**Platform delivery robot with touchscreen: product brief**

**Who it is for**
- Warehouses, hospitals and workshops, where staff now push carts between rooms.
- Staff load the deck and pick a goal on the screen. The robot drives there on a stored map.
- Volume: 500 a year.

**Load and size**
- Payload 150 kg, its centre within 100 mm of the deck's middle fore and aft, and up to 300 mm above the deck.
- Level deck with at least 700 x 450 mm free, no higher than 320 mm.
- At most 650 mm wide, 1050 mm long and 1400 mm high over everything; at most 70 kg.

**Driving**
- At least 1 m/s; stops within 1 m, laden.
- Drives along 800 mm aisles and turns on the spot within a 1.2 m circle.
- Short door ramps of 1:12 and floor joints of 5 mm, laden.
- Sees obstacles ahead and to both sides.
- Indoor floors, often wet from mopping.

**Power**
- 25.2 V battery, 500 W of installed drive power.
- 8 h of work, laden out and empty back; recharged within 5 h.
- Fits our dock: two electrodes, 96 and 130 mm above the floor, with a beacon at 113 mm. A charging cable must also work.

**People**
- Touchscreen of at least 9 inches, all of it between 1000 and 1300 mm high.
- Emergency stop at the screen, 22 mm mounting to IEC 60947-5-1.
- Stands still on a 1:12 ramp without power; one person can release it and push it.

**Service**
- Battery changed with the robot on its wheels.
- Drive wheel changed without removing covers.

**Maker**
- Our shop cuts, bends, welds, machines and assembles. Regular suppliers cast, forge, mould, extrude, spin, print, form plastics and rubber, coat, and make circuit boards.

## Design

**What 220 kg asks of the wheels**

At the mass limit the laden robot weighs 220 kg. Rolling at 2 % takes 43 N, and 0.5 m/s² adds 110 N. A 1:12 ramp takes 179 + 43 = 222 N. On 170 mm wheels that is 6.5 N m per wheel to start on the level and 9.4 N m on the ramp.

**Main choices**

| Choice | Taken | Rejected | Why it loses |
|---|---|---|---|
| Driven axle | middle | 280 mm further back | the front would sweep a 1.56 m circle; from the middle it is 1.01 m |
| Tyre load | rocker shared with the rear caster, plus a spring | spring alone | 260 N on each tyre would then act empty too: 520 of the 540 to 610 N that the robot weighs |
| Motor | in the hub | 150 mm gearmotor inboard | leaves 108 mm between the two for electrics |
| Main obstacle sensor | lidar in a slit under the deck | lidar on the mast | looks over low obstacles |
| Large covers | bent or vacuum-formed sheet | injection moulding | 500 a year does not justify moulds 880 mm long |

**Keeping the drive wheels on the floor**

Four casters on a rigid chassis would lift the drive wheels over a hollow. So each drive wheel sits on a rocker, 280 mm ahead of its pivot, with the rear caster 80 mm behind it. The body stands on the front casters and the pivots.

With 200 kg of body and load centred on the axle, each pivot bears about 410 N, beside the 160 N that its spring takes. The caster trails by 25 mm, so the tyre gets 410 × 105/385 from the pivot, 160 × 245/385 from the spring and 50 N of its own weight: about 260 N. In reverse the caster swings round and shortens that lever to 55 mm, which leaves about 215 N.

The rocker is 20 mm aluminium plate. A 1000 N blow on the tyre gives at most 280 N m at the pivot bore, or 128 MPa. A rubber buffer and a locked bolt limit the swing to 3° each way, 15 mm at the wheel.

**Drive and brake in one unit**

- **Motor:** each gives 7 N m rated and 21 N m peak. That covers the level start, but the ramp only for a short time. At 135 rpm the robot does 1.2 m/s.
- **Grip:** at a friction of 0.6 the tyres pull with about 280 N forwards, an estimate to be tested. That is less than 0.6 × 520 N, because the pull itself takes some load off the tyres.
- **Bearings:** a 6002 and a 6004 stand 40.5 mm apart on either side of the tyre's centre. A 1000 N blow loads them with 543 and 457 N.
- **Axle:** the clamp starts 57 mm from the tyre's centre. The same blow bends the hollow, flatted stub with 105 MPa; even doubled by the notch at the flats, that is below the 305 MPa yield of C45.
- **Brake:** 12 N m, spring-applied, so it closes without power. Two give 282 N at the floor, against 179 N of slope.

**Carrying the deck**

Six posts carry two steel rails, 40 x 20 x 1.5. All 1472 N on one rail, midway in its 420 mm span, bends it with 141 MPa. Pads under the rails lead each post's load into both webs. The rear posts stand on the pivot clevises and spring bridges, the front ones on the base plate 80 mm from the caster swivels.

A rubber-backed aluminium lid forms the deck top at 285 mm. It lifts off by a finger hollow and uncovers the deck's screws.

**Looking out under the deck**

The slit is 27 mm high in front and closes towards the rear. The front posts stand 78 mm behind the lidar, which leaves about 215° clear. A depth camera on the mast looks 25° down at the floor ahead, and two ultrasonic rangers sit in the nose.

**Mast and head**

The mast is one aluminium extrusion, 192 x 38, with screw ports and light slots in its section. Welded sheet would need both added. A 150 N push at the screen gives 131 N m at the foot, about 7 MPa in the mast. The 10.1 inch screen leans back 25°.

**Pieces**

| Pieces | Material | Process and what it asks |
|---|---|---|
| Base plate, head plate, foot cover, battery door; tray, strap, bridges, wheel housings, lidar and camera brackets | aluminium 5052 | laser, bent at one thickness; small holes drilled |
| Base tubes | aluminium 6063 | sawn, welded |
| Deck rails, cross tubes, plate, pads | steel S235 | sawn or laser cut, welded, then coated |
| Mast foot | steel S355, 8 mm | laser, welded |
| Rockers, clamps, clevises, caster blocks | aluminium 6061 | plate or bar, drilled and milled |
| Posts, drums, hub covers | aluminium 6061 | turned |
| Axles, pivot pins | steel C45 | turned |
| Rocker springs | spring steel | coiled by a spring maker, still to be found |
| Brake plates; nose, sensor block and door brackets, service panel | steel S235 | laser, bent where needed |
| Tyres | natural rubber | vulcanised onto the drum |
| Skirts, side panels | ABS, 4 mm | cut flat, ends bent hot |
| Shoulder, deck rim | ABS, 3 mm | vacuum formed; 3° draft, rounded edges |
| Seam caps | ABS | injection moulded |
| Head shell, bezel, pod, window | PC-ABS | injection moulded; draft, even walls |
| Mast; neck | aluminium 6063; 6061 | extruded; sawn and milled |
| Diffusers | polycarbonate | extruded |
| Sensor block; charging bars | acetal; brass | drilled; milled and nickel plated |
| Deck lid | aluminium 6061 on EPDM | cut and bonded |
| Skirt lugs; door pad; three circuit boards | ABS; foam; FR4 | sawn; cut; made by a board supplier |

Bought, among others: motors, encoders, brakes, bearings, casters, front wheel, battery, servo driver, computers, sensors, screen, safety relay, contactor, connectors and screws.

**Power, stop and cables**

The pack holds 25.2 × 40 = 1008 Wh, of which 50 Wh are kept for releasing the brakes. The stop button acts through a safety relay. It cuts the torque, lets the brakes close and drops the contactor.

With a flat battery, two bolts wound in from below can lift the tyres, but on a ramp nothing then holds the robot. So a 12 mm inlet beside the release button, in the back of the head, takes a portable 24 V pack, which must go with each robot but isn't in the parts list yet. The two brakes draw 0.8 A from it while the button is held; let go, it closes them again.

Each motor cable leaves through the hollow axle and plugs in under the base. The 11 mm mast loom is clipped under the mast's foot and crosses the slit 60 mm behind the lidar's axis, where the view is already given up.

**Building and servicing it**

The base is welded first. Casters and rockers follow, then the electronics from above while everything is open. The shoulder goes over the posts, and the deck comes with its mast already bolted on. Head, skirts, wheel units, battery and lid finish it.

A wheel with brake and axle clamp drops out after two M8 screws and two plugs, all reached from below. The battery slides out through a rear door held by two screws.

**Check against the brief**

| Target | Verdict |
|---|---|
| 150 kg | rails and rockers hold by calculation, at 141 of 235 MPa and 128 of 240 MPa; the 3 mm spring bridges, with a post on mid-roof, are still to be calculated; weld ends at the post pads to be tested |
| Load 100 mm off centre | met: starting up a ramp, 585 mm high, it acts 123 + 49 + 30 = 202 mm behind the axle; it stays ahead of the pivots at 280 mm, so it presses the nose down |
| Deck | met: about 805 x 540 mm, 285 mm high |
| Size | met: 570 wide, about 932 long over the head, 1253 high over the stop button |
| 70 kg | estimated at 55 to 62 kg; to be weighed |
| Aisle, turning circle | met: 115 mm free each side; 1.01 m |
| 1 m/s | met: 1.2 m/s |
| Stop within 1 m | about 0.7 m in reverse on a dry floor with the load centred, more with it forward or on a wet floor; to be tested, and reverse slowed if it passes 1 m |
| 1:12 ramp | short ones only, as it takes more than rated torque; grip to be tested, above all when braking backwards down it; missed when wet, as climbing needs more grip than holding, with the same remedy; downhill it must be slowed, as the brakes take 1.2² × 220 / 2 / (282 + 43 - 179) = 1.1 m from full speed |
| 5 mm joints | to be tested; needs a run-up, which the software must provide: from rest the front casters' last 3 mm take about 0.43 × 820 = 350 N, above the 280 N of grip |
| View ahead and sideways | missed above the slit: at its height the view is about 215°, but higher obstacles are seen only ahead, so the mast needs a depth camera towards each side too; their height, tilt, covers and leads have to be worked out |
| Wet floors | sealed hubs, housings over the wheels; to be tested; the brakes are open and need splash covers |
| 25.2 V, 500 W | met: two 250 W motors |
| 8 h | 958 Wh / 103 W = 9.3 h by estimate, with 53 W for electronics, 5 W for brakes and 45 W on average for the motors; laden both ways only 7.5 h; a pack that has lost 13 % must be replaced, and sooner once the scanners and side cameras still to come draw on the same margin: with a new pack they may add 958 / 8 - 103 = about 17 W, to be checked |
| Recharge in 5 h | 40 Ah / 12 A = 3.3 h plus the slow end; to be tested |
| Dock and cable | heights met; the head overhangs the charging bars by 47 mm, so the electrodes must stand further than that from a wall: to be asked of the buyer, or the head moves back; cable met: 20 A socket for 12 A |
| Screen, stop button | met: 10.1 inch, 1089 to 1213 mm; 22 mm mounting |
| Holding and pushing | brakes suffice by calculation, grip to be tested; missed on a wet ramp as it stands, since that may be too slippery, so the rocker pivots must move forward and load the tyres more, as far as the friction measured wet asks but always behind the load's centre, uphill too, and the rear posts with them; the shorter rockers must then swing further, or the foot of a ramp could lift the tyres; a button in the head releases the brakes, from a portable pack if the battery is flat; pushing takes 43 N on the level but 222 N up the ramp, heavy for one person, so the buyer must say whether it may be unloaded first |
| Battery and wheel change | met: battery out through the rear door, wheel from below with the robot raised 170 - 74 = 96 mm |

What I do not accept as it stands:
- No sensor looks to the rear, so it can back into someone. A second scanner, of the kind named next, must watch the tail; its place has to be worked out.
- The lidar is not specified as a safety-rated scanner, so use among people needs a risk assessment. Staff are always near, so a safety-rated one that opens the stop circuit must replace it, perhaps in a higher slit. The model below has none of the changes named here and in the table, and all of them hold up its release.

design.py (build123d, millimetres) builds the pieces and their assembly, and ends with product, the parts list, where each made piece names the folder of its shop programs. Its other words: bodies: what moves as one, the first standing still; joins: how the copies of a body hold; joints: a tree, each at 0 in the pose drawn; holds_by: the pair that keeps a setting, or hand, or load; stops: copies that meet at the end of a range; rolls: how it runs on the floor; springs: their two ends; cables: drawn only; order: each copy with the way it comes from, and how far; show: about six seconds of the product at work; along: threaded on before the wire is fixed; carries: the load of its use; yearly: how many are made in a year; spec: the ratings, loads, sizes and flows of such a product; drives: what moves each axis; tools: tool points with their payload. Part 1 of 4:

FILE: design.py
"""Platform delivery robot: 150 kg deck, two braked hub motors on sprung rockers, four casters, lidar slit, mast with touchscreen."""

import functools
import math

from build123d import *


# Plan of the chassis: the front is -Y, the robot's left is +X
HALF_W, HALF_L = 285, 440
BOW_R, CORNER_R = 1300, 72
BOW_FLAT = 6  # straight between bow and corner
BOW_ANGLE = math.asin((HALF_W - CORNER_R) / math.hypot(BOW_R - CORNER_R, BOW_FLAT)) - math.atan2(BOW_FLAT, BOW_R - CORNER_R)
CORNER_Y = HALF_L - BOW_R + (BOW_R - CORNER_R) * math.cos(BOW_ANGLE) - BOW_FLAT * math.sin(BOW_ANGLE)
SIDES = (1, -1)

# Skirt
SKIRT_Z, SKIRT_H, SKIRT_T = 74, 110, 4
FRONT_SEAM, REAR_SEAM, SEAM_GAP = -108, 198, 0.8
CAP_W, CAP_H, CAP_PLAY = 36, 92, 0.4
CAP_FLANGE, CAP_WALL = (54, 104), 2
SONAR_D, SONAR_X, SONAR_Z = 16, 13, 165
CONTACT_L, CONTACT_W, CONTACT_T, CONTACT_R = 64, 10, 12, 3
CONTACT_ZS, DOCK_EYE_Z = (96, 130), 113
NOSE_PLAY = 1
HATCH_X, HATCH, HATCH_Z = 147, (60, 60), 143
DOOR_Y, DOOR, DOOR_T, DOOR_Z, DOOR_PLAY = 422, (212, 66), 3, 140, 1.5

# Shoulder and deck
SHOULDER_Z, SHOULDER_TOP, SHOULDER_LIP = 185, 218, 6
SHOULDER_INSET, SHOULDER_TOP_INSET, SHOULDER_R = 3, 28, 7
WELL_INSETS, WELL_D = (38, 42), 2  # the floor of the slit is sunk inside a border
WELL_Z = SHOULDER_TOP - WELL_D
FORMED_T, FORM_DRAFT = 3, 3
RIM_TOP, RIM_FRONT_Z, RIM_REAR_Z = 278, 245, 216
RIM_INSET, RIM_R = 12, 7  # the radius is for vacuum forming
PAD_T, DECK_SHEET_T, PAD_INSET, PAD_FRONT, PAD_R = 4, 3, 15, -380, 28
CREASE_X, CREASE_D, CREASE_ANGLE = 105, 0.5, 120  # two creases along the deck, routed as vees
GRIP_W, GRIP_IN, GRIP_DEPTH, GRIP_R = 80, 24, 16, 6  # a hollow for the fingers under the lid's rear edge
FOOT_COVER_W, FOOT_COVER_BACK, FOOT_COVER_INSET = 374, -372, 17.5
FOOT_COVER_SCREWS = [(s * 134, -398) for s in SIDES]

# Mast
MAST_W, MAST_D, MAST_R, MAST_WALL = 192, 38, 7, 2.5
MAST_Y, MAST_TOP = -400, 1080
MAST_L = MAST_TOP - RIM_TOP
MAST_FRONT = MAST_Y - MAST_D / 2
LIGHT_W, LIGHT_LIP, LIGHT_SLOT_W, LIGHT_SLOT_D, LIGHT_PLAY = 20, 2, 24, 9, 0.2
MAST_PORTS, PORT_BOSS_D = [(sx * 68, sy * 10) for sx in SIDES for sy in SIDES], 12.5
LOOM_D, CAMERA_HOLE = 22, 16  # both pass a USB-C plug

# Head: X across, Y up the screen, Z out of it
HEAD_W, HEAD_H, HEAD_D, HEAD_R, HEAD_WALL = 268, 188, 56, 24, 3
HEAD_BACK_R, HEAD_FRONT_R, HEAD_DRAFT = 6, 2, 1.5
HEAD_CREASE, HEAD_TUCK = 34, 5  # behind this crease the sides turn in by so many degrees more
HEAD_Y, HEAD_Z, HEAD_TILT = -453, 1151, 25
BEZEL_T, BEZEL_PLAY = 2.5, 0.3
MIC_D, MIC_PITCH, MIC_Y, MICS = 2, 35, 80, 4
MIC_BOARD = (120, 9, 1.6)
SCREEN_W, SCREEN_H = 217, 136  # 10.1 inch, 16:10
STOP_X, STOP_Z, STOP_HOLE, STOP_CAP_D, STOP_TRAVEL = 70, -29, 22.3, 46, 4  # IEC 60947-5-1, 22 mm mounting
STOP_NECK = (30, 8)
STOP_RIBS, STOP_RIB = [(STOP_X + s * 22, 83) for s in SIDES], (2, 20, 40)
HEAD_BOSSES, HEAD_BOSS_Z = [(sx * 108, sy * 81) for sx in SIDES for sy in SIDES], -12
NECK_SCREWS, NECK_TOP = [(s * 50, v) for s in SIDES for v in (-25, 10)], 1158
HEAD_SLOT, HEAD_SLOT_Y = (24, 64), 12
RELEASE_AT, RELEASE_D, RELEASE_L = (96, 50), 16, 32  # the brake release button, in the back of the head where a hand pushes
INLET_AT, INLET_D = (40, 50), 12  # beside it, the inlet for a portable pack that frees the brakes when the battery is flat

# Camera pod: X across, Y up, Z out of the mast
POD_Z, POD_W, POD_H, POD_R, POD_D, POD_WALL = 995, 124, 90, 12, 56, 2.5
POD_FACE, POD_FACE_R, POD_FACE_Y, POD_LEAN = (102, 58), 10, 14, 10
POD_SLOT, POD_SLOT_Y = (66, 6), -27
WINDOW, WINDOW_R, WINDOW_T = (93, 50), 7, 1.5
FUNNEL_MOUTH, FUNNEL_THROAT, FUNNEL_D, THROAT_Y, THROAT_LAND = (76, 37), (48, 20), 12, 7, 1.5
CAMERA, CAMERA_DIP, CAMERA_GAP = (54, 26, 16), 25, 0.5  # it looks down at the floor ahead
POD_SCREWS = [(s * 53, 8) for s in SIDES]

# Base frame
BASE_Z, BASE_T, BASE_INSET = 100, 6, 7
BASE_TOP = BASE_Z + BASE_T
BASE_TUBE, BASE_RAIL_X, BASE_CROSS_L = (20, 30, 2), 105, 490
BASE_RAIL_YS = (-305, 230)  # one cross tube stands on the plate ahead of the rails, the other lies under their rear ends
BASE_RAIL_L = BASE_RAIL_YS[1] - BASE_RAIL_YS[0]
TRACK_X, POST_YS = 210, (-280, 140, 280)  # casters, rockers, posts and deck rails stand in one line on each side
POSTS = [(s * TRACK_X, y) for y in POST_YS for s in SIDES]
POST_D, POST_NECK_D = 25, 20
MOTOR_SOCKETS, MOTOR_SOCKET_D = [(s * 40, -4) for s in SIDES], 20  # motors and brakes plug in from below
BRAKE_SOCKETS, BRAKE_SOCKET_D = [(s * 74, -18) for s in SIDES], 12
MOTOR_PLUG, BRAKE_PLUG = (15, 24, 13), (11, 16, 8)  # the outlet of an angled plug: its drop, reach and diameter
LUG, LUG_HOLE = (18, 40, 16), 10
LUG_X = HALF_W - SKIRT_T - LUG_HOLE
FRONT_LUGS, SIDE_LUGS, REAR_LUGS = (-300, -165), (-55, 145), (255, 325)
LUGS = [(s * LUG_X, y) for ys in (FRONT_LUGS, REAR_LUGS) for s in SIDES for y in ys] + [(s * LUG_X, y) for s in SIDES for y in SIDE_LUGS]

# Deck frame
DECK_PLATE_T, DECK_PLATE_INSET, MAST_FOOT_T, MAST_FOOT_INSET = 1.5, 19.5, 8, 17
DECK_PLATE_Z = RIM_TOP - FORMED_T - DECK_PLATE_T
DECK_TUBE, DECK_RAIL_L, DECK_CROSS_YS = (40, 20, 1.5), 796, (-280, -140, 0, 140, 280)
DECK_TUBE_Z = DECK_PLATE_Z - DECK_TUBE[1]
DECK_CROSS_L = 2 * TRACK_X - DECK_TUBE[0]
RIM_SCREWS = [(s * 246, y) for s in SIDES for y in (-310, 0, 330)]
POST_ACCESS_D, LOCATOR = 18, (16, 12)
LOCATORS = POSTS[:2] + POSTS[-2:]
POST_PAD = (46, 40, 4)  # welded under the rail, it takes a post's load into both webs
POST_TOP = DECK_TUBE_Z - POST_PAD[2]

# Mast loom: clipped under the mast's foot, it crosses the slit right behind the lidar
LOOM_CABLE, LOOM_RISE_Y, LOOM_DROP, LOOM_HOLE = 11, MAST_Y - 6, (0, -298), 32  # the hole passes the plug
LOOM_SLOT, LOOM_SLOT_Y = (42, 26), MAST_Y + 6  # room in the foot for its bend
LOOM_CLIP_YS, LOOM_CLIP_W, LOOM_CLIP_T, LOOM_CLIP_REACH = (-363, -341), 12, 2, 13.5  # DIN 3016
LOOM_CLIP_SCREWS = [(LOOM_CLIP_REACH, y) for y in LOOM_CLIP_YS]
MAST_FOOT_Z = DECK_PLATE_Z - MAST_FOOT_T
LOOM_RUN_Z = MAST_FOOT_Z - LOOM_CLIP_T - LOOM_CABLE / 2
LOOM_AT, LOOM_PLUG, LOOM_PLUG_Z = (162, -280), (26, 30), 185

# Casters and the small front wheel
CASTER_YS = (-360, 360)
CASTERS = [(s * TRACK_X, y) for y in CASTER_YS for s in SIDES]
CASTER_D, CASTER_W, CASTER_GAP, CASTER_TRAIL = 75, 54, 9, 25
CASTER_PLATE, CASTER_PLATE_T, CASTER_PITCH = 60, 3, 45
CASTER_HOLES = [(sx * CASTER_PITCH / 2, sy * CASTER_PITCH / 2) for sx in SIDES for sy in SIDES]
CASTER_BOLTS = [(x + dx, y + dy) for x, y in CASTERS for dx, dy in CASTER_HOLES]
FRONT_BOLTS, REAR_BOLTS = CASTER_BOLTS[:8], CASTER_BOLTS[8:]
CASTER_OPENING, KINGPIN_HOLE = (68, 70), 25
NOSE_WHEEL_D, NOSE_WHEEL_W, NOSE_WHEEL_Y, NOSE_WHEEL_Z = 60, 22, -405, 33
NOSE_SLEEVE_L, NOSE_BRACKET_T = 25, 4
NOSE_BRACKET_Y, NOSE_BRACKET_W, NOSE_BRACKET_SCREWS = -372, 48, [(3, s * 14) for s in SIDES]
NOSE_BRACKETS = [(x, NOSE_BRACKET_Y) for x in (0, NOSE_SLEEVE_L + NOSE_BRACKET_T)]  # two of a kind make the fork

# Hub motor: Z is its axis, outward, from the middle of the tyre
WHEEL_X, WHEEL_D, WHEEL_W, TYRE_R = 230, 170, 52, 12
AXLE_Z = WHEEL_D / 2
HUB_BOSS_D, HUB_BOSS_H = 100, 3
TYRE_LAND, TYRE_KEY = 1, (20, 2)  # the mould shuts on the drum beside the tyre, and the rubber fills a groove in it
DRUM_D, DRUM_BORE, DRUM_FLOOR, MAGNET_L = 140, 124, 14, 22
COVER_T, COVER_BOSS_D, COVER_PCD, COVER_SCREWS = 4, 50, 132, 6
COVER_NOSE_D, COVER_BACK, SQUARE = 46, -41, (36, 6)  # the square drives the brake's disc
OUTER_BEARING, INNER_BEARING, INNER_SEAT_END = (15, 32, 9), (20, 42, 12), -16  # 6002 and 6004
SEAL, SEAL_Z = (20, 30, 5), -34
O_RING, O_GROOVE = (121, 1.5), (121.6, 2)
STATOR_D, STATOR_L, STATOR_BORE, STATOR_FLAT, STATOR_SEAT_Z = 111, 20, 20, 9, -4
COLLAR_D, JOURNAL_END, STUB_D, STUB_FLATS, STUB_Z, STUB_END = 26, -36, 19, 16, -57, -88
AXLE_BORE, LEAD_HOLE, LEAD_Z = 10, 8.5, -10
LINER, LEAD_BUSH = (8.3, AXLE_BORE - 0.1, 68), (7, LEAD_HOLE - 0.1, 9)
ENCODER_RING = (COVER_BOSS_D + 0.06, 58, 3.5)
ENCODER_Z, ENCODER_PCD, ENCODER_PLUG = -15, 60, (-17, -5)
HUB_BACK = -WHEEL_W / 2
COVER_HOLES = [(COVER_PCD / 2 * math.cos(a), COVER_PCD / 2 * math.sin(a)) for a in (k * math.tau / COVER_SCREWS for k in range(COVER_SCREWS))]
ENCODER_HOLES = [(ENCODER_PCD / 2 * math.cos(a), ENCODER_PCD / 2 * math.sin(a)) for a in (k * math.tau / 3 for k in range(3))]

# Suspension: on each side a rocker carries the drive wheel far ahead of its pivot and the rear caster close behind it; a spring adds to the tyre's share. The arm's origin is the pivot
PIVOT_Y, PIVOT_Z, ROCK = POST_YS[2], 135, 3
ARM_T, ARM_W, ARM_BOSS, ARM_PAD, ARM_R = 20, 30, (50, 44), 64, 10
ARM_UNDER, ARM_OVER = PIVOT_Z - ARM_T / 2, PIVOT_Z + ARM_T / 2
CLAMP_X = WHEEL_X + STUB_Z - ARM_W / 2
ARM_OFFSET, ARM_REACH, ARM_TAIL = CLAMP_X - TRACK_X, PIVOT_Y, CASTER_YS[1] - PIVOT_Y
ARM_NOSE, ARM_FLARE, ARM_RELIEF = 32, 18, 1  # the relief lets the brake plate pass
ARM_CRANKS = ((62, 118), (76, 131))  # behind the axle, where the outer and the inner edge are cranked round the tyre
CLAMP_T, CLAMP_GAP, CLAMP_PITCH, CLAMP_GROOVE_W = 25, 0.5, 38, STUB_D + 0.2
SADDLE_L, AXLE_CAP_L = 56, 76
SADDLE_H, CASTER_BLOCK_H = ARM_UNDER - AXLE_Z, ARM_UNDER - BASE_Z
PIN_D, PIN_PLAY, BUSH_D, BUSH_L, BUSH_FLANGE = 12, 0.04, 14, 12, (20, 1)
STAND_TOP = 184  # clevises and buffer bridges carry the rear posts at this height
CLEVIS_W, CLEVIS_L, CLEVIS_H, CLEVIS_ROOF = 76, 32, STAND_TOP - BASE_TOP, 24
CLEVIS_GAP = ARM_BOSS[0] + 2 * BUSH_FLANGE[1] + 0.4
CLEVIS_SCREWS = [(sx * 32, sy * 10) for sx in SIDES for sy in SIDES]
DROOP_Y, DROOP_TIP_Z, DROOP_BOLT_L = 160, 118.5, 30  # wound in by 8, the bolt lifts its tyre off the floor
BRIDGE_Y, BRIDGE_L, BRIDGE_T, BRIDGE_SCREWS = 157, 62, 3, [(sx * 45, sy * 20) for sx in SIDES for sy in SIDES]
BRIDGE_UNDER = STAND_TOP - BRIDGE_T
BUFFER_Y, BUFFER = 176, (20, 30)
SPRING_Y, SPRING_D, SPRING_WIRE, SPRING_COILS, SPRING_FREE = POST_YS[1], 20, 2.5, 7, 51  # 10.6 N/mm, 160 N as fitted; a screw's head centres each end
SPRING_L = BRIDGE_UNDER - ARM_OVER

# Spring-applied brake, on a plate that the axle's cap carries, so that it comes off with the wheel: X across, Y up, Z outward
BRAKE_D, BRAKE_L, BRAKE_BORE, BRAKE_PCD, BRAKE_SINK, BRAKE_DISC = 94, 19, 48, 84, 3, (72, 5)
BRAKE_HOLES = [(BRAKE_PCD / 2 * math.sin(a), -BRAKE_PCD / 2 * math.cos(a)) for a in (k * math.tau / 3 for k in range(3))]
BRAKE_PLATE_T, BRAKE_PLATE_BORE, BRAKE_PLATE_SCREWS = 4, 36, [(s * 30, -12) for s in SIDES]  # the bore passes the motor's plug
BRAKE_DISC_Z = COVER_BACK - STUB_Z - BRAKE_PLATE_T

# Wheel housings
HOUSING_FOOT_X, HOUSING_WALL_X, HOUSING_END_X, HOUSING_TOP, HOUSING_L = 121, 137, 272, 193, 192
HOUSING_FLAPS = {-1: BASE_TOP + 0.5, 1: 157}  # where the front and the rear flap end; the arm passes under the rear one
HOUSING_SCREWS, HOUSING_NUTS = [(127.5, s * 70) for s in SIDES], [(160, s * 70) for s in SIDES]
SHOULDER_SCREWS = [(s * x, y) for s in SIDES for x, y in HOUSING_NUTS]
WHEEL_OPENING_XS, CABLE_RELIEF = (140, 262), (36, 30)

# Nose: the block's X is across, Y up, Z out of the robot
BLOCK_Y, BLOCK_Z, BLOCK = -421, 132, (110, 96, 12)
CONTACT_PITCH, BLOCK_SCREWS = 40, [(s * 45, z) for s in SIDES for z in (126, 146)]
SONAR_TAIL, DOCK_EYE_TAIL = 24, 6
SLEEVE_HOLE = 7  # the charging bars are clamped on brass, not on plastic
BLOCK_BRACKET_W, BLOCK_BRACKET_T, BLOCK_FOOT_Y = 20, 3, -401

# Electrics
LIDAR_Y, LIDAR_Z, LIDAR_HEAD_D, LIDAR_SCREWS = -358, 186, 50, [(sx * 20, sy * 18) for sx in SIDES for sy in SIDES]
LIDAR_FEET = [(s * 68, 0) for s in SIDES]
SPEAKERS, SPEAKER_SCREWS = [(s * 116, -370) for s in SIDES], [(sx * 26, sy * 26) for sx in SIDES for sy in SIDES]
TRAY_Y, TRAY_W, TRAY_L, TRAY_TOP, THIN_T = -163, 176, 226, 130, 2
TRAY_FEET = [(sx * 70, sy * 126) for sx in SIDES for sy in SIDES]
DRIVER_Y, DRIVER, DRIVER_SCREWS = -106, (130, 97, 31), [(sx * 71, sy * 36) for sx in SIDES for sy in SIDES]
COMPUTER_Y, COMPUTER, COMPUTER_SCREWS = -218, (130, 100, 42), DRIVER_SCREWS
BATTERY, BATTERY_PLAY = (170, 290, 64), 1.4  # it slides out to the rear, through its door
STRAP_Y, STRAP_W, STRAP_SCREWS = 310, 150, [(sx * 98, sy * 58) for sx in SIDES for sy in SIDES]
DOOR_PAD, DOOR_SQUEEZE, DOOR_SCREW_X, DOOR_FOOT_Y = (150, 50, 6), 2, 97, 402
CONNECTOR, CONNECTOR_SCREWS, CONNECTOR_PINS = (50, 20, 48), [(s * 36, 0) for s in SIDES], (36, 10, 14)
BATTERY_Y = DOOR_Y - DOOR_PAD[2] + DOOR_SQUEEZE - BATTERY[1] / 2
CONNECTOR_AT = (0, BATTERY_Y - BATTERY[1] / 2 - CONNECTOR[1] / 2)
CONTACTOR_AT, CONTACTOR, CONTACTOR_SCREWS = (0, 50), (50, 50, 60), [(0, s * 36) for s in SIDES]
RESISTOR_AT, RESISTOR, RESISTOR_SCREWS = (-62, 55), (28, 66, 26), [(0, s * 40) for s in SIDES]
RELAY_AT, RELAY, RELAY_SCREWS = (192, -128), (100, 45, 60), [(s * 57, 0) for s in SIDES]
LOOM_BOX, LOOM_BOX_SCREWS, LOOM_THREAD = (36, 36, 94), [(s * 25, -s * 18.5) for s in SIDES], (20, 10)
BOARD, BOARD_T, BOARD_Z, BOARD_HOLES = (110, 90), 1.6, BASE_TOP + 10, [(sx * 50, sy * 40) for sx in SIDES for sy in SIDES]
POWER_BOARD_AT, CONTROL_BOARD_AT = (192, -203), (-192, -203)
POWER_PLUGS = {"battery": (-38, 36), "socket": (-20, 36), "contacts": (-2, 36), "switch": (18, 36), "relay": (36, 36),
               "computer": (-34, -37), "mast": (-12, -37), "controller": (11, -37)}
CONTROL_PLUGS = {"driver": (34, 37), "relay": (14, 37), "computer": (-8, 37), "battery": (46, 14), "power": (-29, -37),
                 "sonar -1": (-8, -37), "sonar 1": (9, -37), "lights": (26, -37)}
BRAKE_BOARD, BRAKE_BOARD_AT, BRAKE_BOARD_HOLES = (50, 70), (62, 55), [(sx * 20, sy * 30) for sx in SIDES for sy in SIDES]
BRAKE_PLUGS = {"driver": (-2, -29), "left": (17, -5), "right": (-17, -5), "battery": (0, 29), "button": (17, 18)}
PANEL_Y, PANEL_W, PANEL_TOP, PANEL_SCREWS = 417, 64, 178, [(HATCH_X + s * 20, 401) for s in SIDES]
BREAKER_AT, SWITCH_AT, CHARGE_AT, USB_AT = (131, 152), (131, 122), (163, 128), (163, 158)  # X and Z
BREAKER_D, CHARGE_D, USB_D, SWITCH_HOLE = 12, 20, 22, (19, 12.7)
ANTENNA_Y, ANTENNA_Z = 135, 160
HEAD_PLATE, HEAD_PLATE_T, HEAD_PLATE_Z = (232, 140), 3, HEAD_WALL - HEAD_D
DISPLAY_AT, DISPLAY_BOARD, DISPLAY_POSTS = (-70, 12), (86, 110), [(sx * 38, sy * 50) for sx in SIDES for sy in SIDES]
CAMERA_SCREWS, CAMERA_FEET, CAMERA_SHELF_Y = [(s * 18, 0) for s in SIDES], [(s * 14, -13) for s in SIDES], -2
CAMERA_BRACKET_W, CAMERA_PLUG_HOLE, CAMERA_LEAD_Y = 48, 14, 31
LED_Z, LED_L, LED_HOLE_Z = 6, 790, 14
PLUG_D = 10

HEAD_AT = Location((0, HEAD_Y, HEAD_Z), (90 - HEAD_TILT, 0, 0))
POD_AT = Location((0, MAST_FRONT, POD_Z), (90, 0, 0))
POD_FACE_AT = Location((0, POD_FACE_Y, POD_D), (-POD_LEAN, 0, 0))
THROAT_AT = Location((0, THROAT_Y, -FUNNEL_D), (POD_LEAN + CAMERA_DIP, 0, 0))
CAMERA_BACK = POD_FACE_AT * THROAT_AT * Location((0, 0, -CAMERA_GAP - CAMERA[2]))

# ISO metric screws: pitch, clearance hole
PITCH = {3: 0.5, 4: 0.7, 5: 0.8, 6: 1, 8: 1.25}
CLEAR = {3: 3.4, 4: 4.5, 5: 5.5, 6: 6.6, 8: 9}
TAP_DRILL = {3: 2.5, 4: 3.3, 5: 4.2, 6: 5, 8: 6.8}
CAP_HEAD, BUTTON_HEAD = {3: 5.5, 4: 7, 5: 8.5, 6: 10, 8: 13}, {3: 5.7, 4: 7.6, 5: 9.5, 6: 10.5, 8: 14}
NUT = {5: (8, 6.2), 6: (10, 7), 8: (13, 9.2)}  # ISO 7040: across flats, height
CLINCH, STANDOFF_D = {4: (5.4, 7.9, 2), 5: (6.4, 8.7, 2)}, 4.2  # self-clinching nuts: shank, body, height
CLIP = (9, 18.5, 1.1)  # DIN 6799
SUNK_HEAD, COUNTERSINK = 9, 9.2  # ISO 10642 M4
PANEL_PLAY, SOCKET_FLANGE, SOCKET_DEPTH, SOCKET_L = 0.3, 2, 8, 20  # round panel sockets

# Depths of threads
MAST_THREAD, NECK_THREAD, POST_THREAD, AXLE_CAP_THREAD, CLEVIS_THREAD, DRUM_THREAD, CONTACT_THREAD = 22, 13, 16, 14, 16, 10, 8.3

# Places that follow from the sizes above
RIM_SLOPE = math.degrees(math.atan2(RIM_FRONT_Z - RIM_REAR_Z, 2 * (HALF_L - RIM_INSET)))
RIM_EDGE = Location((0, 0, (RIM_FRONT_Z + RIM_REAR_Z) / 2 - RIM_TOP), (-RIM_SLOPE, 0, 0))
NECK_FACE = Location((0, -MAST_Y, -MAST_TOP)) * HEAD_AT * Location((0, 0, -HEAD_D))
NECK_FLOOR, NECK_SLOTS = 7, [*[(x, y - 1, 16) for x, y in MAST_PORTS if y > 0], (0, 0, LOOM_D + 6)]  # open towards the head
STOP_ON_HEAD = Location((STOP_X, HEAD_H / 2 + STOP_Z * math.tan(math.radians(HEAD_DRAFT)), STOP_Z), (-90 - HEAD_DRAFT, 0, 0))
MAST_POD_HOLES, MAST_CAMERA_FEET = [[(x, POD_Z + y - RIM_TOP) for x, y in points] for points in (POD_SCREWS, CAMERA_FEET)]
MAST_CAMERA_Z = POD_Z + CAMERA_LEAD_Y - RIM_TOP
CLEVIS_FEET = [(s * TRACK_X + x, PIVOT_Y + y) for s in SIDES for x, y in CLEVIS_SCREWS]
BRIDGE_FEET = [(s * TRACK_X + x, BRIDGE_Y + y) for s in SIDES for x, y in BRIDGE_SCREWS]
HOUSING_FEET = [(s * x, y) for s in SIDES for x, y in HOUSING_SCREWS]
NOSE_FEET = [(x + dx, y + dy) for x, y in NOSE_BRACKETS for dx, dy in NOSE_BRACKET_SCREWS]
DOOR_FEET = [(s * DOOR_SCREW_X, DOOR_FOOT_Y) for s in SIDES]
ARM_CLAMP_HOLES = [(ARM_OFFSET, s * CLAMP_PITCH / 2 - ARM_REACH) for s in SIDES]
ARM_CASTER_HOLES = [(x, ARM_TAIL + y) for x, y in CASTER_HOLES]
ARM_TAPPED_HOLES = [*ARM_CLAMP_HOLES, (0, SPRING_Y - PIVOT_Y)]
AXLE_CAP_HOLES = [(ARM_W / 2, x, y + CLAMP_GAP) for x, y in BRAKE_PLATE_SCREWS]
BLOCK_FEET = [(s * BLOCK_SCREWS[0][0], BLOCK_FOOT_Y) for s in SIDES]
DRIVER_SOCKETS = {"left": (40, 48.5, 16), "right": (-40, 48.5, 16), "brakes": (57, 48.5, 10), "power": (0, 48.5, 16),
                  "resistor": (-65, 14, 16), "bus": (-65, -18, 16), "sto": (65, -10, 16)}
COMPUTER_SOCKETS = {"power": (65, 20, 18), "display": (65, 4, 18), "camera": (65, -12, 18), "usb": (65, 20, 30), "controller": (-65, 10, 18), "lidar": (0, -50, 22), "dock": (-20, -50, 22),
                    "speaker 1": (45, -50, 22), "speaker -1": (-45, -50, 22), "antenna 1": (65, 4, 30), "antenna -1": (-65, 4, 30)}
CONTACTOR_SOCKETS = {"in": (25, 12, 54), "tap": (25, -12, 54), "out": (0, -25, 40), "coil": (0, 0, 60)}
CONNECTOR_SOCKETS = {"power": (25, 0, 38), "data": (-25, 0, 38), "release": (15, 0, 48)}
LOOM_SOCKETS = {"power": (-18, 9, 60), "display": (-18, 9, 49), "camera": (-18, 9, 38), "stop": (-18, -9, 60), "lights": (-18, -9, 49), "release": (0, 18, 88)}
RELAY_SOCKETS = {"coil": (-27, 0, 60), "monitor": (-9, 0, 60), "stop": (9, 0, 60), "power": (27, 0, 60), "sto": (-50, 12, 40)}
RESISTOR_SOCKETS = {"in": (0, 0, 26)}
SOCKET, DISPLAY_PLUG_YS = 5, (35, 24, -30, 13)


def hat(inside, height, foot, t):
    """Corners of a hat section that stands on Z = 0; height is to its top face."""
    x = inside / 2 + t / 2
    return [(-foot, t / 2), (-x, t / 2), (-x, height - t / 2), (x, height - t / 2), (x, t / 2), (foot, t / 2)]


# Bent sheets, by the corners of their middle planes
NOSE_LEG_X = -NOSE_SLEEVE_L / 2 - NOSE_BRACKET_T / 2
NOSE_BRACKET_BENDS = [(NOSE_LEG_X, NOSE_WHEEL_Z - BASE_Z - 12), (NOSE_LEG_X, -NOSE_BRACKET_T / 2), (NOSE_SLEEVE_L / 2 - 0.5, -NOSE_BRACKET_T / 2)]
BRIDGE_BENDS = hat(60, STAND_TOP - BASE_TOP, 52, BRIDGE_T)
BLOCK_BRACKET_BENDS = [(BLOCK_BRACKET_T / 2, 50), (BLOCK_BRACKET_T / 2, BLOCK_BRACKET_T / 2), (28, BLOCK_BRACKET_T / 2)]
LIDAR_BENDS = hat(106, LIDAR_Z - BASE_TOP, 77, THIN_T)
TRAY_BENDS = hat(TRAY_L - 2 * THIN_T, TRAY_TOP - BASE_TOP, 135, THIN_T)
STRAP_BENDS = hat(BATTERY[0] + BATTERY_PLAY, BATTERY[2] + BATTERY_PLAY / 2 + THIN_T, 105, THIN_T)
HOUSING_ROOF = HOUSING_TOP - BASE_TOP - THIN_T / 2
HOUSING_BENDS = {s: [(s * HOUSING_FOOT_X, THIN_T / 2), (s * HOUSING_WALL_X, THIN_T / 2), (s * HOUSING_WALL_X, HOUSING_ROOF), (s * HOUSING_END_X, HOUSING_ROOF)] for s in SIDES}
HOUSING_FLAP_W = HOUSING_END_X - HOUSING_WALL_X - 2.5 * THIN_T
CAMERA_SEAT = (CAMERA_BACK * Location((0, 0, -THIN_T / 2))).position
CAMERA_BENDS = [(CAMERA_FEET[0][1] - 7, THIN_T / 2), (CAMERA_SHELF_Y, THIN_T / 2),
                *[(y, CAMERA_SEAT.Z + (y - CAMERA_SEAT.Y) * math.tan(math.radians(CAMERA_DIP))) for y in (CAMERA_SHELF_Y, CAMERA_SEAT.Y + 10)]]
PANEL_BENDS = [(THIN_T / 2, PANEL_TOP - BASE_TOP), (THIN_T / 2, THIN_T / 2), (25, THIN_T / 2)]

# Turned pieces, by their (radius, z) corners
PIN_R, PIN_GROOVE_Z = (PIN_D - PIN_PLAY) / 2, -CLEVIS_W - 0.6
PIN_END = PIN_GROOVE_Z - CLIP[2] - 3
PIN_PROFILE = [(0, PIN_END), (PIN_R - 0.8, PIN_END), (PIN_R, PIN_END + 0.8), (PIN_R, PIN_GROOVE_Z - CLIP[2] - 0.05), (CLIP[0] / 2, PIN_GROOVE_Z - CLIP[2] - 0.05),
               (CLIP[0] / 2, PIN_GROOVE_Z), (PIN_R, PIN_GROOVE_Z), (PIN_R, 0), (8, 0), (8, 2.5), (0, 2.5)]
OUTER_SEAT_END, INNER_SEAT_Z = DRUM_FLOOR + OUTER_BEARING[2], INNER_SEAT_END - INNER_BEARING[2]
N7 = 0.02  # an N7 seat for a turning outer ring, under its nominal size
R6, END_FLOAT = 0.04, 0.2  # a bush over its nominal size; room behind the outer bearing, so that the cover clamps neither
OUTER_SEAT_R, INNER_SEAT_R = (OUTER_BEARING[1] - N7) / 2, (INNER_BEARING[1] - N7) / 2
DRUM_FACE = HUB_BOSS_H - HUB_BACK
DRUM_OUTSIDE = [(0, DRUM_FACE), (HUB_BOSS_D / 2 - HUB_BOSS_H, DRUM_FACE), (HUB_BOSS_D / 2, -HUB_BACK), (DRUM_D / 2 - 0.4, -HUB_BACK), (DRUM_D / 2, -HUB_BACK - 0.4), (DRUM_D / 2, HUB_BACK)]
DRUM_INSIDE = [(DRUM_BORE / 2 + 0.5, HUB_BACK), (DRUM_BORE / 2, HUB_BACK + 0.8), (DRUM_BORE / 2, MAGNET_L / 2), (DRUM_BORE / 2 - 3, MAGNET_L / 2), (DRUM_BORE / 2 - 3, DRUM_FLOOR),
               (OUTER_SEAT_R + 0.5, DRUM_FLOOR), (OUTER_SEAT_R, DRUM_FLOOR + 0.5), (OUTER_SEAT_R, OUTER_SEAT_END + END_FLOAT), (13.5, OUTER_SEAT_END + END_FLOAT), (13.5, OUTER_SEAT_END + 1), (0, OUTER_SEAT_END + 1)]
COVER_SPIGOT_R, COVER_SPIGOT_Z, COVER_GROOVE_Z = DRUM_BORE / 2 - 0.03, HUB_BACK + 5, HUB_BACK + 1.4
COVER_INNER_SIDE = [(COVER_BOSS_D / 2 - 0.5, INNER_SEAT_END), (COVER_BOSS_D / 2, INNER_SEAT_END - 0.5), (COVER_BOSS_D / 2, COVER_SPIGOT_Z), (COVER_SPIGOT_R - 0.5, COVER_SPIGOT_Z),
                    (COVER_SPIGOT_R, COVER_SPIGOT_Z - 0.5), (COVER_SPIGOT_R, HUB_BACK), (DRUM_D / 2, HUB_BACK)]
COVER_OUTER_SIDE = [(DRUM_D / 2, HUB_BACK - COVER_T), (COVER_NOSE_D / 2, HUB_BACK - COVER_T), (COVER_NOSE_D / 2, COVER_BACK + 1), (COVER_NOSE_D / 2 - 1, COVER_BACK)]
COVER_BORE = [(SEAL[0] / 2 + 1, COVER_BACK), (SEAL[0] / 2 + 1, SEAL_Z), (SEAL[1] / 2, SEAL_Z), (SEAL[1] / 2, SEAL_Z + SEAL[2]), (18, SEAL_Z + SEAL[2]), (18, INNER_SEAT_Z),
              (INNER_SEAT_R, INNER_SEAT_Z), (INNER_SEAT_R, INNER_SEAT_END - 0.5), (INNER_SEAT_R + 0.5, INNER_SEAT_END)]
G6 = 0.012  # a g6 journal under its nominal size: the axle stands still, so the inner rings slide on
OUTER_JOURNAL_R, INNER_JOURNAL_R, STATOR_SEAT_R, AXLE_BORE_END = (OUTER_BEARING[0] - G6) / 2, (INNER_BEARING[0] - G6) / 2, STATOR_BORE / 2 + 0.02, LEAD_Z + 4.5
AXLE_PROFILE = [(OUTER_JOURNAL_R - 1, OUTER_SEAT_END), (OUTER_JOURNAL_R, OUTER_SEAT_END - 2), (OUTER_JOURNAL_R, DRUM_FLOOR), (9.5, DRUM_FLOOR), (9.5, STATOR_L / 2 + 1), (STATOR_SEAT_R, STATOR_L / 2),
                (STATOR_SEAT_R, STATOR_SEAT_Z), (COLLAR_D / 2, STATOR_SEAT_Z), (COLLAR_D / 2, INNER_SEAT_END), (INNER_JOURNAL_R, INNER_SEAT_END), (INNER_JOURNAL_R, JOURNAL_END),
                (STUB_D / 2, JOURNAL_END - 2), (STUB_D / 2, STUB_END + 0.5), (STUB_D / 2 - 0.5, STUB_END)]

FROM_BASE = (Align.CENTER, Align.CENTER, Align.MIN)
FROM_TOP = (Align.CENTER, Align.CENTER, Align.MAX)


def plan(inset):
    """The chassis outline, so far inside the skirt."""
    bow, corner = BOW_R - inset, CORNER_R - inset
    bow_x, bow_y = bow * math.sin(BOW_ANGLE), HALF_L - BOW_R + bow * math.cos(BOW_ANGLE)
    flat_x, flat_y = bow_x + BOW_FLAT * math.cos(BOW_ANGLE), bow_y - BOW_FLAT * math.sin(BOW_ANGLE)
    side = HALF_W - inset
    with BuildSketch() as outline:
        with BuildLine():
            for sy in SIDES:
                ThreePointArc((-bow_x, sy * bow_y), (0, sy * (HALF_L - inset)), (bow_x, sy * bow_y))
                Line((sy * side, -CORNER_Y), (sy * side, CORNER_Y))
                for sx in SIDES:
                    Line((sx * bow_x, sy * bow_y), (sx * flat_x, sy * flat_y))
                    RadiusArc((sx * flat_x, sy * flat_y), (sx * side, sy * CORNER_Y), sx * sy * corner)
        make_face()
    return outline.sketch


def top_edges(part):
    return part.faces().sort_by(Axis.Z)[-1].outer_wire().edges()


def bottom_edges(part):
    return part.faces().sort_by(Axis.Z)[0].outer_wire().edges()


def holes(points, d):
    """Round holes in the sketch that is being drawn."""
    with Locations(*points):
        Circle(d / 2, mode=Mode.SUBTRACT)


def around(origin, points):
    return [(origin[0] + x, origin[1] + y) for x, y in points]


def turned(profile):
    """A solid of revolution about Z, from its (radius, z) corners."""
    with BuildPart() as piece:
        with BuildSketch(Plane.XZ):
            Polygon(*profile, align=None)
        revolve(axis=Axis.Z)
    return piece.part


def drill_depth(d, depth):
    """How deep the tap drill goes at full diameter, for a thread of that depth."""
    return depth + 2.5 * PITCH[d]


def blind_thread(d, depth):
    """The room of a tapped blind hole, down from Z = 0, with its drill point."""
    core, floor = TAP_DRILL[d] / 2, drill_depth(d, depth)
    return turned([(0, 0), (d / 2, 0), (d / 2, -depth), (core, -depth), (core, -floor), (0, -floor - core * math.tan(math.radians(20)))])


def bent(corners, t, width):
    """Sheet bent at a radius of one thickness; corners are those of its middle plane, in X and Z."""
    with BuildPart() as sheet:
        with BuildSketch(Plane.XZ):
            with BuildLine():
                FilletPolyline(*corners, radius=1.5 * t)
            trace(line_width=t)
        extrude(amount=width / 2, both=True)
    return sheet.part


def cut_through(points, d, plane=Plane.XY):
    """Round holes right through the part that is being built."""
    with Locations(*[plane.location * Pos(*p) for p in points]):
        Cylinder(d / 2, 300, mode=Mode.SUBTRACT)


# ---------------------------------------------------------------- Chassis covers

def skirt_end(seam):
    """A U of skirt that is open towards +Y, from its seam round the end; Z = 0 is its lower edge."""
    with BuildPart() as skirt:
        with BuildSketch():
            add(plan(0))
            add(plan(SKIRT_T), mode=Mode.SUBTRACT)
            with Locations((0, -seam - SEAM_GAP / 2)):
                Rectangle(3 * HALF_W, 2 * HALF_L, align=(Align.CENTER, Align.MIN), mode=Mode.SUBTRACT)
        extrude(amount=SKIRT_H)
        with BuildSketch(Plane.YZ):
            with Locations((-seam, SKIRT_H / 2)):
                SlotOverall(CAP_H, CAP_W, rotation=90)
        extrude(amount=2 * HALF_W, both=True, mode=Mode.SUBTRACT)
    return skirt.part


def nose_openings():
    with BuildSketch() as openings:
        with Locations(*[(s * SONAR_X, SONAR_Z - SKIRT_Z) for s in SIDES], (0, DOCK_EYE_Z - SKIRT_Z)):
            Circle((SONAR_D + NOSE_PLAY) / 2)
        with Locations(*[(0, z - SKIRT_Z) for z in CONTACT_ZS]):
            SlotOverall(CONTACT_L + NOSE_PLAY, CONTACT_W + NOSE_PLAY)
    return openings.sketch


def rear_openings():
    """The battery's door and the service hatch, as they lie in the flat of the rear skirt: (place along it, sketch)."""
    with BuildSketch() as door:
        with Locations((0, DOOR_Z - SKIRT_Z)):
            RectangleRounded(DOOR[0] + 2 * DOOR_PLAY, DOOR[1] + 2 * DOOR_PLAY, 3)
    with BuildSketch() as hatch:
        with Locations((0, HATCH_Z - SKIRT_Z)):
            RectangleRounded(*HATCH, 5)
    return [(0, door.sketch), (-HATCH_X, hatch.sketch)]


def make_front_skirt():
    with BuildPart() as skirt:
        add(skirt_end(-FRONT_SEAM))
        extrude(Plane.XZ * nose_openings(), amount=2 * HALF_L, mode=Mode.SUBTRACT)
    return skirt.part


def make_rear_skirt():
    with BuildPart() as skirt:
        add(skirt_end(REAR_SEAM))
        for along, opening in rear_openings():
            square_to_bow = Location((0, BOW_R - HALF_L, 0), (0, 0, math.degrees(along / (BOW_R - SKIRT_T / 2))))
            extrude(square_to_bow * (Plane.XZ.offset(BOW_R - 20) * opening), amount=30, mode=Mode.SUBTRACT)
    return skirt.part


def make_side_panel():
    length = REAR_SEAM - FRONT_SEAM
    with BuildPart() as panel:
        with BuildSketch():
            Rectangle(SKIRT_H, length - SEAM_GAP)
            with GridLocations(0, length, 1, 2):
                SlotOverall(CAP_H, CAP_W, mode=Mode.SUBTRACT)
        extrude(amount=SKIRT_T)
    return panel.part


def make_seam_cap():
    length, width = CAP_H - 2 * CAP_PLAY, CAP_W - 2 * CAP_PLAY
    with BuildPart() as cap:
        with BuildSketch():
            SlotOverall(CAP_FLANGE[1], CAP_FLANGE[0])
        extrude(amount=-CAP_WALL)
        with BuildSketch():
            SlotOverall(length, width)
        extrude(amount=SKIRT_T, taper=2)
        fillet(top_edges(cap), 0.8)
        with BuildSketch(Plane.XY.offset(-CAP_WALL)):
            SlotOverall(length - 2 * CAP_WALL, width - 2 * CAP_WALL)
        extrude(amount=SKIRT_T, taper=2, mode=Mode.SUBTRACT)
        fillet(cap.faces().filter_by(Plane.XY).sort_by(Axis.Z)[-2].edges(), 0.8)
    return cap.part


def crowned(corners, radius):
    """A solid on the chassis plan. Its edge runs through corners (inset, z) from the bottom up, rounded by radius."""
    core = 50
    (_, z0), (_, z1) = corners[0], corners[-1]
    with BuildPart() as body:
        with BuildSketch(Plane.XZ):
            with BuildLine():
                FilletPolyline(*[(HALF_W - inset, z) for inset, z in corners], (HALF_W - core, z1), radius=radius)
                Polyline((HALF_W - core, z1), (HALF_W - core, z0), (HALF_W - corners[0][0], z0))
            make_face()
        sweep(path=plan(core).face().outer_wire())
        extrude(Plane.XY.offset(z0) * plan(core), amount=z1 - z0, dir=(0, 0, 1))
    return body.part


@functools.cache
def shoulder_body(wall, below=0):
    """The shoulder's outside, or with a wall its inside; Z = 0 is its lower edge."""
    height, draft = SHOULDER_TOP - SHOULDER_Z, math.radians(FORM_DRAFT)
    knee = SHOULDER_INSET + SHOULDER_LIP * math.tan(draft)
    slope = math.atan2(SHOULDER_TOP_INSET - knee, height - SHOULDER_LIP)
    mitre, between = wall / math.cos((slope - draft) / 2), (slope + draft) / 2
    shift = wall * math.tan(math.atan2(WELL_D, WELL_INSETS[1] - WELL_INSETS[0]) / 2)
    return crowned([(SHOULDER_INSET + wall / math.cos(draft) - below * math.tan(draft), -below),
                    (knee + mitre * math.cos(between), SHOULDER_LIP - mitre * math.sin(between)),
                    (SHOULDER_TOP_INSET + wall * math.tan(math.pi / 4 - slope / 2), height - wall),
                    (WELL_INSETS[0] - shift, height - wall), (WELL_INSETS[1] - shift, height - WELL_D - wall)], SHOULDER_R - wall)


@functools.cache
def rim_body(wall, below=0):
    """The rim's outside, or with a wall its inside; Z = 0 is its top."""
    depth, draft = RIM_TOP - RIM_REAR_Z + below, math.tan(math.radians(FORM_DRAFT))
    with BuildPart() as grip:
        with BuildSketch(Plane.XY.offset(-GRIP_DEPTH - wall)):
            with Locations((0, HALF_L - RIM_INSET)):
                RectangleRounded(GRIP_W + 2 * wall, 2 * (GRIP_IN + wall), 2 * GRIP_R + wall)
        extrude(amount=2 * GRIP_DEPTH, taper=-FORM_DRAFT)
        fillet(bottom_edges(grip), GRIP_R - FORMED_T + wall)
    whole = crowned([(RIM_INSET + wall - depth * draft, -depth), (RIM_INSET + wall - wall * draft, -wall)], RIM_R - wall)
    with BuildPart() as body:
        add(whole)
        add(grip.part, mode=Mode.SUBTRACT)
        fillet(new_edges(whole, grip.part, combined=body.part), GRIP_R - wall)
    return body.part


def foot_cover_outline(play):
    with BuildSketch() as outline:
        add(plan(FOOT_COVER_INSET + play))
        with Locations((0, FOOT_COVER_BACK - play)):
            Rectangle(FOOT_COVER_W - 2 * play, HALF_L, align=(Align.CENTER, Align.MAX), mode=Mode.INTERSECT)
        fillet(outline.vertices(), 6.5 - play)
    return outline.sketch


def deck_outline():
    with BuildSketch() as outline:
        add(plan(PAD_INSET))
        with Locations((0, PAD_FRONT)):
            Rectangle(3 * HALF_W, HALF_L, align=(Align.CENTER, Align.MAX), mode=Mode.SUBTRACT)
        fillet(outline.vertices().group_by(Axis.Y)[0], PAD_R)
    return outline.sketch


def make_deck_sheet():
    with BuildPart() as sheet:
        extrude(deck_outline(), amount=DECK_SHEET_T, dir=(0, 0, 1))
        with BuildSketch(Plane.XZ):
            half = CREASE_D * math.tan(math.radians(CREASE_ANGLE / 2))
            with Locations(*[(s * CREASE_X, DECK_SHEET_T) for s in SIDES]):
                Polygon((-half, 0), (0, -CREASE_D), (half, 0), align=None)
        extrude(amount=HALF_L, both=True, mode=Mode.SUBTRACT)
    return sheet.part


# ---------------------------------------------------------------- Mast, pod and head

def mast_section():
    floor = MAST_W / 2 - LIGHT_SLOT_D
    with BuildSketch() as section:
        RectangleRounded(MAST_W, MAST_D, MAST_R)
        RectangleRounded(2 * (floor - MAST_WALL), MAST_D - 2 * MAST_WALL, 2, mode=Mode.SUBTRACT)
        with Locations(*MAST_PORTS):
            Circle(PORT_BOSS_D / 2)
        with Locations(*[(x, math.copysign(MAST_D / 2 - MAST_WALL - 2, y)) for x, y in MAST_PORTS]):
            Rectangle(8, 6)
        with Locations(*MAST_PORTS):
            Circle(TAP_DRILL[8] / 2, mode=Mode.SUBTRACT)
        with PolarLocations(floor, 2):
            Rectangle(LIGHT_SLOT_D - LIGHT_LIP, LIGHT_SLOT_W, align=(Align.MIN, Align.CENTER), mode=Mode.SUBTRACT)
            Rectangle(LIGHT_SLOT_D + 1, LIGHT_W, align=(Align.MIN, Align.CENTER), mode=Mode.SUBTRACT)
    return section.sketch


def diffuser_section():
    """X = 0 is the face that shows; two legs stand on the floor of the mast's slot."""
    face, flange, depth = LIGHT_W - 2 * LIGHT_PLAY, LIGHT_SLOT_W - 2 * LIGHT_PLAY, LIGHT_SLOT_D - LIGHT_PLAY
    step, wall = LIGHT_LIP + LIGHT_PLAY, 1.6
    half = [(0, face / 2), (-step, face / 2), (-step, flange / 2), (-depth, flange / 2), (-depth, flange / 2 - wall),
            (-step - wall, flange / 2 - wall), (-step - wall, face / 2 - wall), (-wall, face / 2 - wall)]
    with BuildSketch() as section:
        Polygon(*half, *[(x, -y) for x, y in reversed(half)], align=None)
    return section.sketch


def make_diffuser():
    with BuildPart() as diffuser:
        extrude(diffuser_section(), amount=MAST_L - 0.8, dir=(0, 0, 1))
    return diffuser.part


@functools.cache
def pod_body(wall):
    """The pod's outside, or with a wall its inside, which runs 1 past the open back."""
    chin = wall * 0.4 if wall else 0
    with BuildPart() as body:
        with BuildSketch(Plane.XY.offset(-bool(wall))):
            RectangleRounded(POD_W - 2 * wall + chin / 2, POD_H - 2 * wall, POD_R - wall)
        with BuildSketch(Plane(POD_FACE_AT).offset(-wall - chin)):
            with Locations((0, -chin / 2)):
                RectangleRounded(POD_FACE[0] - 2 * wall + chin, POD_FACE[1] - 2 * wall + chin, POD_FACE_R - wall)
        loft(ruled=True)
        fillet(top_edges(body), 1 if wall else 2.5)
    return body.part

def window_flange(play):
    """Bevelled, so that its seat in the leaning face of the pod has draft."""
    with BuildPart() as flange:
        with BuildSketch():
            RectangleRounded(WINDOW[0] + 2 * play, WINDOW[1] + 2 * play, WINDOW_R + play)
        extrude(amount=-WINDOW_T, taper=POD_LEAN + 3)
    return flange.part


@functools.cache
def head_body(wall):
    """The head's outside, or with a wall its inside; Z = 0 is the face of the screen."""
    with BuildPart() as body:
        for depth in (0, HEAD_CREASE, HEAD_D - wall):
            inset, tuck = wall + depth * math.tan(math.radians(HEAD_DRAFT)), max(depth - HEAD_CREASE, 0) * math.tan(math.radians(HEAD_TUCK))
            with BuildSketch(Plane.XY.offset(-depth)):
                RectangleRounded(HEAD_W - 2 * (inset + tuck), HEAD_H - 2 * inset, HEAD_R - inset)
        loft(ruled=True)
        fillet(bottom_edges(body), HEAD_BACK_R - wall)
        if not wall:
            fillet(top_edges(body), HEAD_FRONT_R)
    return body.part


def make_mast():
    with BuildPart() as mast:
        extrude(mast_section(), amount=MAST_L, dir=(0, 0, 1))
        for z in (MAST_THREAD / 2, MAST_L - MAST_THREAD / 2):
            with Locations(*[(x, y, z) for x, y in MAST_PORTS]):
                Cylinder(4, MAST_THREAD, mode=Mode.SUBTRACT)
        with BuildSketch(Plane.XZ):
            with Locations(*MAST_POD_HOLES):
                Circle(CLEAR[4] / 2)
            with Locations((0, MAST_CAMERA_Z)):
                Circle(CAMERA_HOLE / 2)
            with Locations(*MAST_CAMERA_FEET):
                Circle(1.5)
        extrude(amount=MAST_D, mode=Mode.SUBTRACT)
        with BuildSketch(Plane.XZ):  # the way in for the driver
            with Locations(*MAST_POD_HOLES):
                Circle(PLUG_D / 2)
        extrude(amount=-MAST_D, mode=Mode.SUBTRACT)
        with Locations((0, 0, LED_HOLE_Z)):
            Cylinder(3, MAST_W, rotation=(0, 90, 0), mode=Mode.SUBTRACT)
    return mast.part


def make_neck():
    """A wedge with the mast's outline, on which the head's back lies."""
    with BuildPart() as neck:
        with BuildSketch():
            RectangleRounded(MAST_W, MAST_D, MAST_R)
            holes(MAST_PORTS, CLEAR[8])
            holes([(0, 0)], LOOM_D)
        extrude(amount=NECK_TOP - MAST_TOP)
        with BuildSketch(Plane.XY.offset(NECK_FLOOR)):
            for x, y, width in NECK_SLOTS:
                with Locations((x, y - MAST_D / 2)):
                    SlotCenterToCenter(MAST_D, width, rotation=90)
        extrude(amount=NECK_TOP - MAST_TOP, mode=Mode.SUBTRACT)
        with Locations(NECK_FACE):
            Box(2 * MAST_W, 2 * MAST_W, MAST_W, align=FROM_BASE, mode=Mode.SUBTRACT)
            with Locations(*NECK_SCREWS):
                add(blind_thread(5, NECK_THREAD), mode=Mode.SUBTRACT)
    return neck.part


def pod_openings():
    """What the front half of the mould forms in the pod: the window's seat and opening, and the slot in its chin."""
    with BuildPart() as openings:
        with BuildSketch(Plane.XY.offset(POD_D - 14)):
            with Locations((0, POD_FACE_Y - 0.4)):
                RectangleRounded(FUNNEL_MOUTH[0] + 6, FUNNEL_MOUTH[1] + 5, 6)
        extrude(amount=24, taper=-1)
        with Locations(POD_FACE_AT):
            add(window_flange(0.1))
        with BuildSketch(Plane.XY.offset(8)):
            with Locations((0, POD_SLOT_Y)):
                RectangleRounded(*POD_SLOT, 2)
        extrude(amount=POD_D, taper=-1)
    return openings.part


def pod_bosses():
    with BuildPart() as bosses:
        with BuildSketch():
            with Locations(*POD_SCREWS):
                Circle(4.2)
        extrude(amount=POD_D + 8, taper=-0.6)
        with BuildSketch():
            with Locations(*[(x + math.copysign(4, x), y) for x, y in POD_SCREWS]):
                Rectangle(8, 2)
        extrude(amount=POD_D + 8, taper=-0.6)
        add(pod_body(POD_WALL / 2), mode=Mode.INTERSECT)
        with Locations(*POD_SCREWS):
            add(turned([(0, 0), (2.5, 0), (2.5, 9), (2.1, 9), (1.8, 32), (0, 32)]), mode=Mode.SUBTRACT)
    return bosses.part


def make_pod():
    with BuildPart() as pod:
        add(pod_body(0))
        add(pod_body(POD_WALL), mode=Mode.SUBTRACT)
        add(pod_bosses())
        add(pod_openings(), mode=Mode.SUBTRACT)
    return pod.part


def funnel(grow):
    """The window's funnel: its air, or, grown by the wall and set back by half of it, its outside."""
    with BuildPart() as cone:
        with BuildSketch(Plane.XY.offset(-grow / 2)):
            RectangleRounded(FUNNEL_MOUTH[0] + 2 * grow, FUNNEL_MOUTH[1] + 2 * grow, 4 + grow)
        for z in (THROAT_LAND - grow / 2, 0):
            with BuildSketch(Plane(Location((0, 0, z)) * THROAT_AT)):
                RectangleRounded(FUNNEL_THROAT[0] + 2 * grow, FUNNEL_THROAT[1] + 2 * grow, 4 + grow)
        loft(ruled=True)
    return cone.part


def make_pod_window():
    with BuildPart() as window:
        add(window_flange(0))
        add(funnel(1.8))
        add(funnel(0), mode=Mode.SUBTRACT)
    return window.part


def make_camera_bracket():
    """X runs up the mast and Z out of it, from the middle of the pod."""
    with BuildPart() as bracket:
        add(bent(CAMERA_BENDS, THIN_T, CAMERA_BRACKET_W))
        cut_through([(y, x) for x, y in CAMERA_FEET], CLEAR[3])
        with BuildSketch(Plane(Location((CAMERA_SEAT.Y, 0, CAMERA_SEAT.Z), (0, -CAMERA_DIP, 0)))):
            Circle(CAMERA_PLUG_HOLE / 2)
            with Locations(*[(y, x) for x, y in CAMERA_SCREWS]):
                Circle(CLEAR[3] / 2)
        extrude(amount=THIN_T, both=True, mode=Mode.SUBTRACT)
    return bracket.part


def head_tube(grow):
    """A screw tube of the head, from its rear mouth up: the room for the screw's head, or, grown by the wall, its outside."""
    top, lean = HEAD_BOSS_Z - (0 if grow else 2.5), math.tan(math.radians(0.6))
    root = -HEAD_D + (1 if grow else -1)
    return turned([(0, root), (3.2 + grow + (top - root) * lean, root), (3.2 + grow, top), (0, top)])


def head_screw_rooms():
    with BuildPart() as rooms:
        with Locations(*HEAD_BOSSES):
            add(head_tube(0))
        with Locations(*[(x, y, HEAD_BOSS_Z) for x, y in HEAD_BOSSES]):
            Cylinder(CLEAR[3] / 2, 3, align=FROM_TOP)
    return rooms.part


def stop_ribs():
    """They carry a blow on the stop button into the head's back."""
    with BuildPart() as ribs:
        with BuildSketch(Plane.XY.offset(HEAD_WALL - HEAD_D)):
            with Locations(*STOP_RIBS):
                Rectangle(*STOP_RIB[:2])
        extrude(amount=STOP_RIB[2], taper=0.6)
        add(head_body(HEAD_WALL / 2), mode=Mode.INTERSECT)
    return ribs.part


def head_shell_as_moulded():
    with BuildPart() as shell:
        add(head_body(0))
        add(head_body(HEAD_WALL), mode=Mode.SUBTRACT)
        with Locations(*HEAD_BOSSES):
            add(head_tube(1.9))
        add(stop_ribs())
        add(head_screw_rooms(), mode=Mode.SUBTRACT)
        with BuildSketch(Plane.XY.offset(-HEAD_D)):
            add(head_back_holes())
        extrude(amount=HEAD_WALL, mode=Mode.SUBTRACT)
    return shell.part


def head_back_holes():
    with BuildSketch() as pattern:
        with Locations(*NECK_SCREWS):
            Circle(CLEAR[5] / 2)
        with Locations((0, HEAD_SLOT_Y)):
            SlotOverall(HEAD_SLOT[1], HEAD_SLOT[0], rotation=90)
        with Locations(RELEASE_AT):
            Circle((RELEASE_D + PANEL_PLAY) / 2)
        with Locations(INLET_AT):
            Circle((INLET_D + PANEL_PLAY) / 2)
    return pattern.sketch


def make_head_shell():
    with BuildPart() as shell:
        add(head_shell_as_moulded())
        with Locations(STOP_ON_HEAD):
            Cylinder(STOP_HOLE / 2, 4 * HEAD_WALL, mode=Mode.SUBTRACT)
    return shell.part


def make_bezel():
    inset = HEAD_WALL + BEZEL_PLAY
    with BuildPart() as bezel:
        with BuildSketch():
            RectangleRounded(HEAD_W - 2 * inset, HEAD_H - 2 * inset, HEAD_R - inset)
            RectangleRounded(SCREEN_W + 2 * BEZEL_PLAY, SCREEN_H + 2 * BEZEL_PLAY, 1, mode=Mode.SUBTRACT)
            with Locations((0, MIC_Y)), GridLocations(MIC_PITCH, 0, MICS, 1):
                Circle(MIC_D / 2, mode=Mode.SUBTRACT)
        extrude(amount=-BEZEL_T)
        with BuildSketch(Plane.XY.offset(HEAD_BOSS_Z)):
            with Locations(*HEAD_BOSSES):
                Circle(3.7)
        extrude(amount=-HEAD_BOSS_Z - BEZEL_T, taper=-1)
        with Locations(*[(x, y, HEAD_BOSS_Z) for x, y in HEAD_BOSSES]):
            add(turned([(0, 0), (2, 0), (2, 5.2), (1.8, -HEAD_BOSS_Z - BEZEL_T), (0, -HEAD_BOSS_Z - BEZEL_T)]), mode=Mode.SUBTRACT)
    return bezel.part


def make_head_plate():
    with BuildPart() as plate:
        with BuildSketch():
            RectangleRounded(*HEAD_PLATE, 8)
            add(head_back_holes(), mode=Mode.SUBTRACT)
            holes(around(DISPLAY_AT, DISPLAY_POSTS), STANDOFF_D)
        extrude(amount=HEAD_PLATE_T)
    return plate.part


# ---------------------------------------------------------------- Shoulder and deck

def shoulder_holes():
    """(x, y, diameter): posts, screws, lidar, loom."""
    return [*[(x, y, POST_NECK_D + 1) for x, y in POSTS], *[(x, y, 5) for x, y in SHOULDER_SCREWS], (0, LIDAR_Y, LIDAR_HEAD_D + 4), (*LOOM_DROP, LOOM_HOLE)]


def make_shoulder():
    with BuildPart() as shoulder:
        add(shoulder_body(0))
        add(shoulder_body(FORMED_T, 1), mode=Mode.SUBTRACT)
        for x, y, d in shoulder_holes():
            cut_through([(x, y)], d)
    return shoulder.part


def rim_holes():
    return [*[(x, y, POST_ACCESS_D) for x, y in POSTS], *[(x, y, 5) for x, y in RIM_SCREWS]]
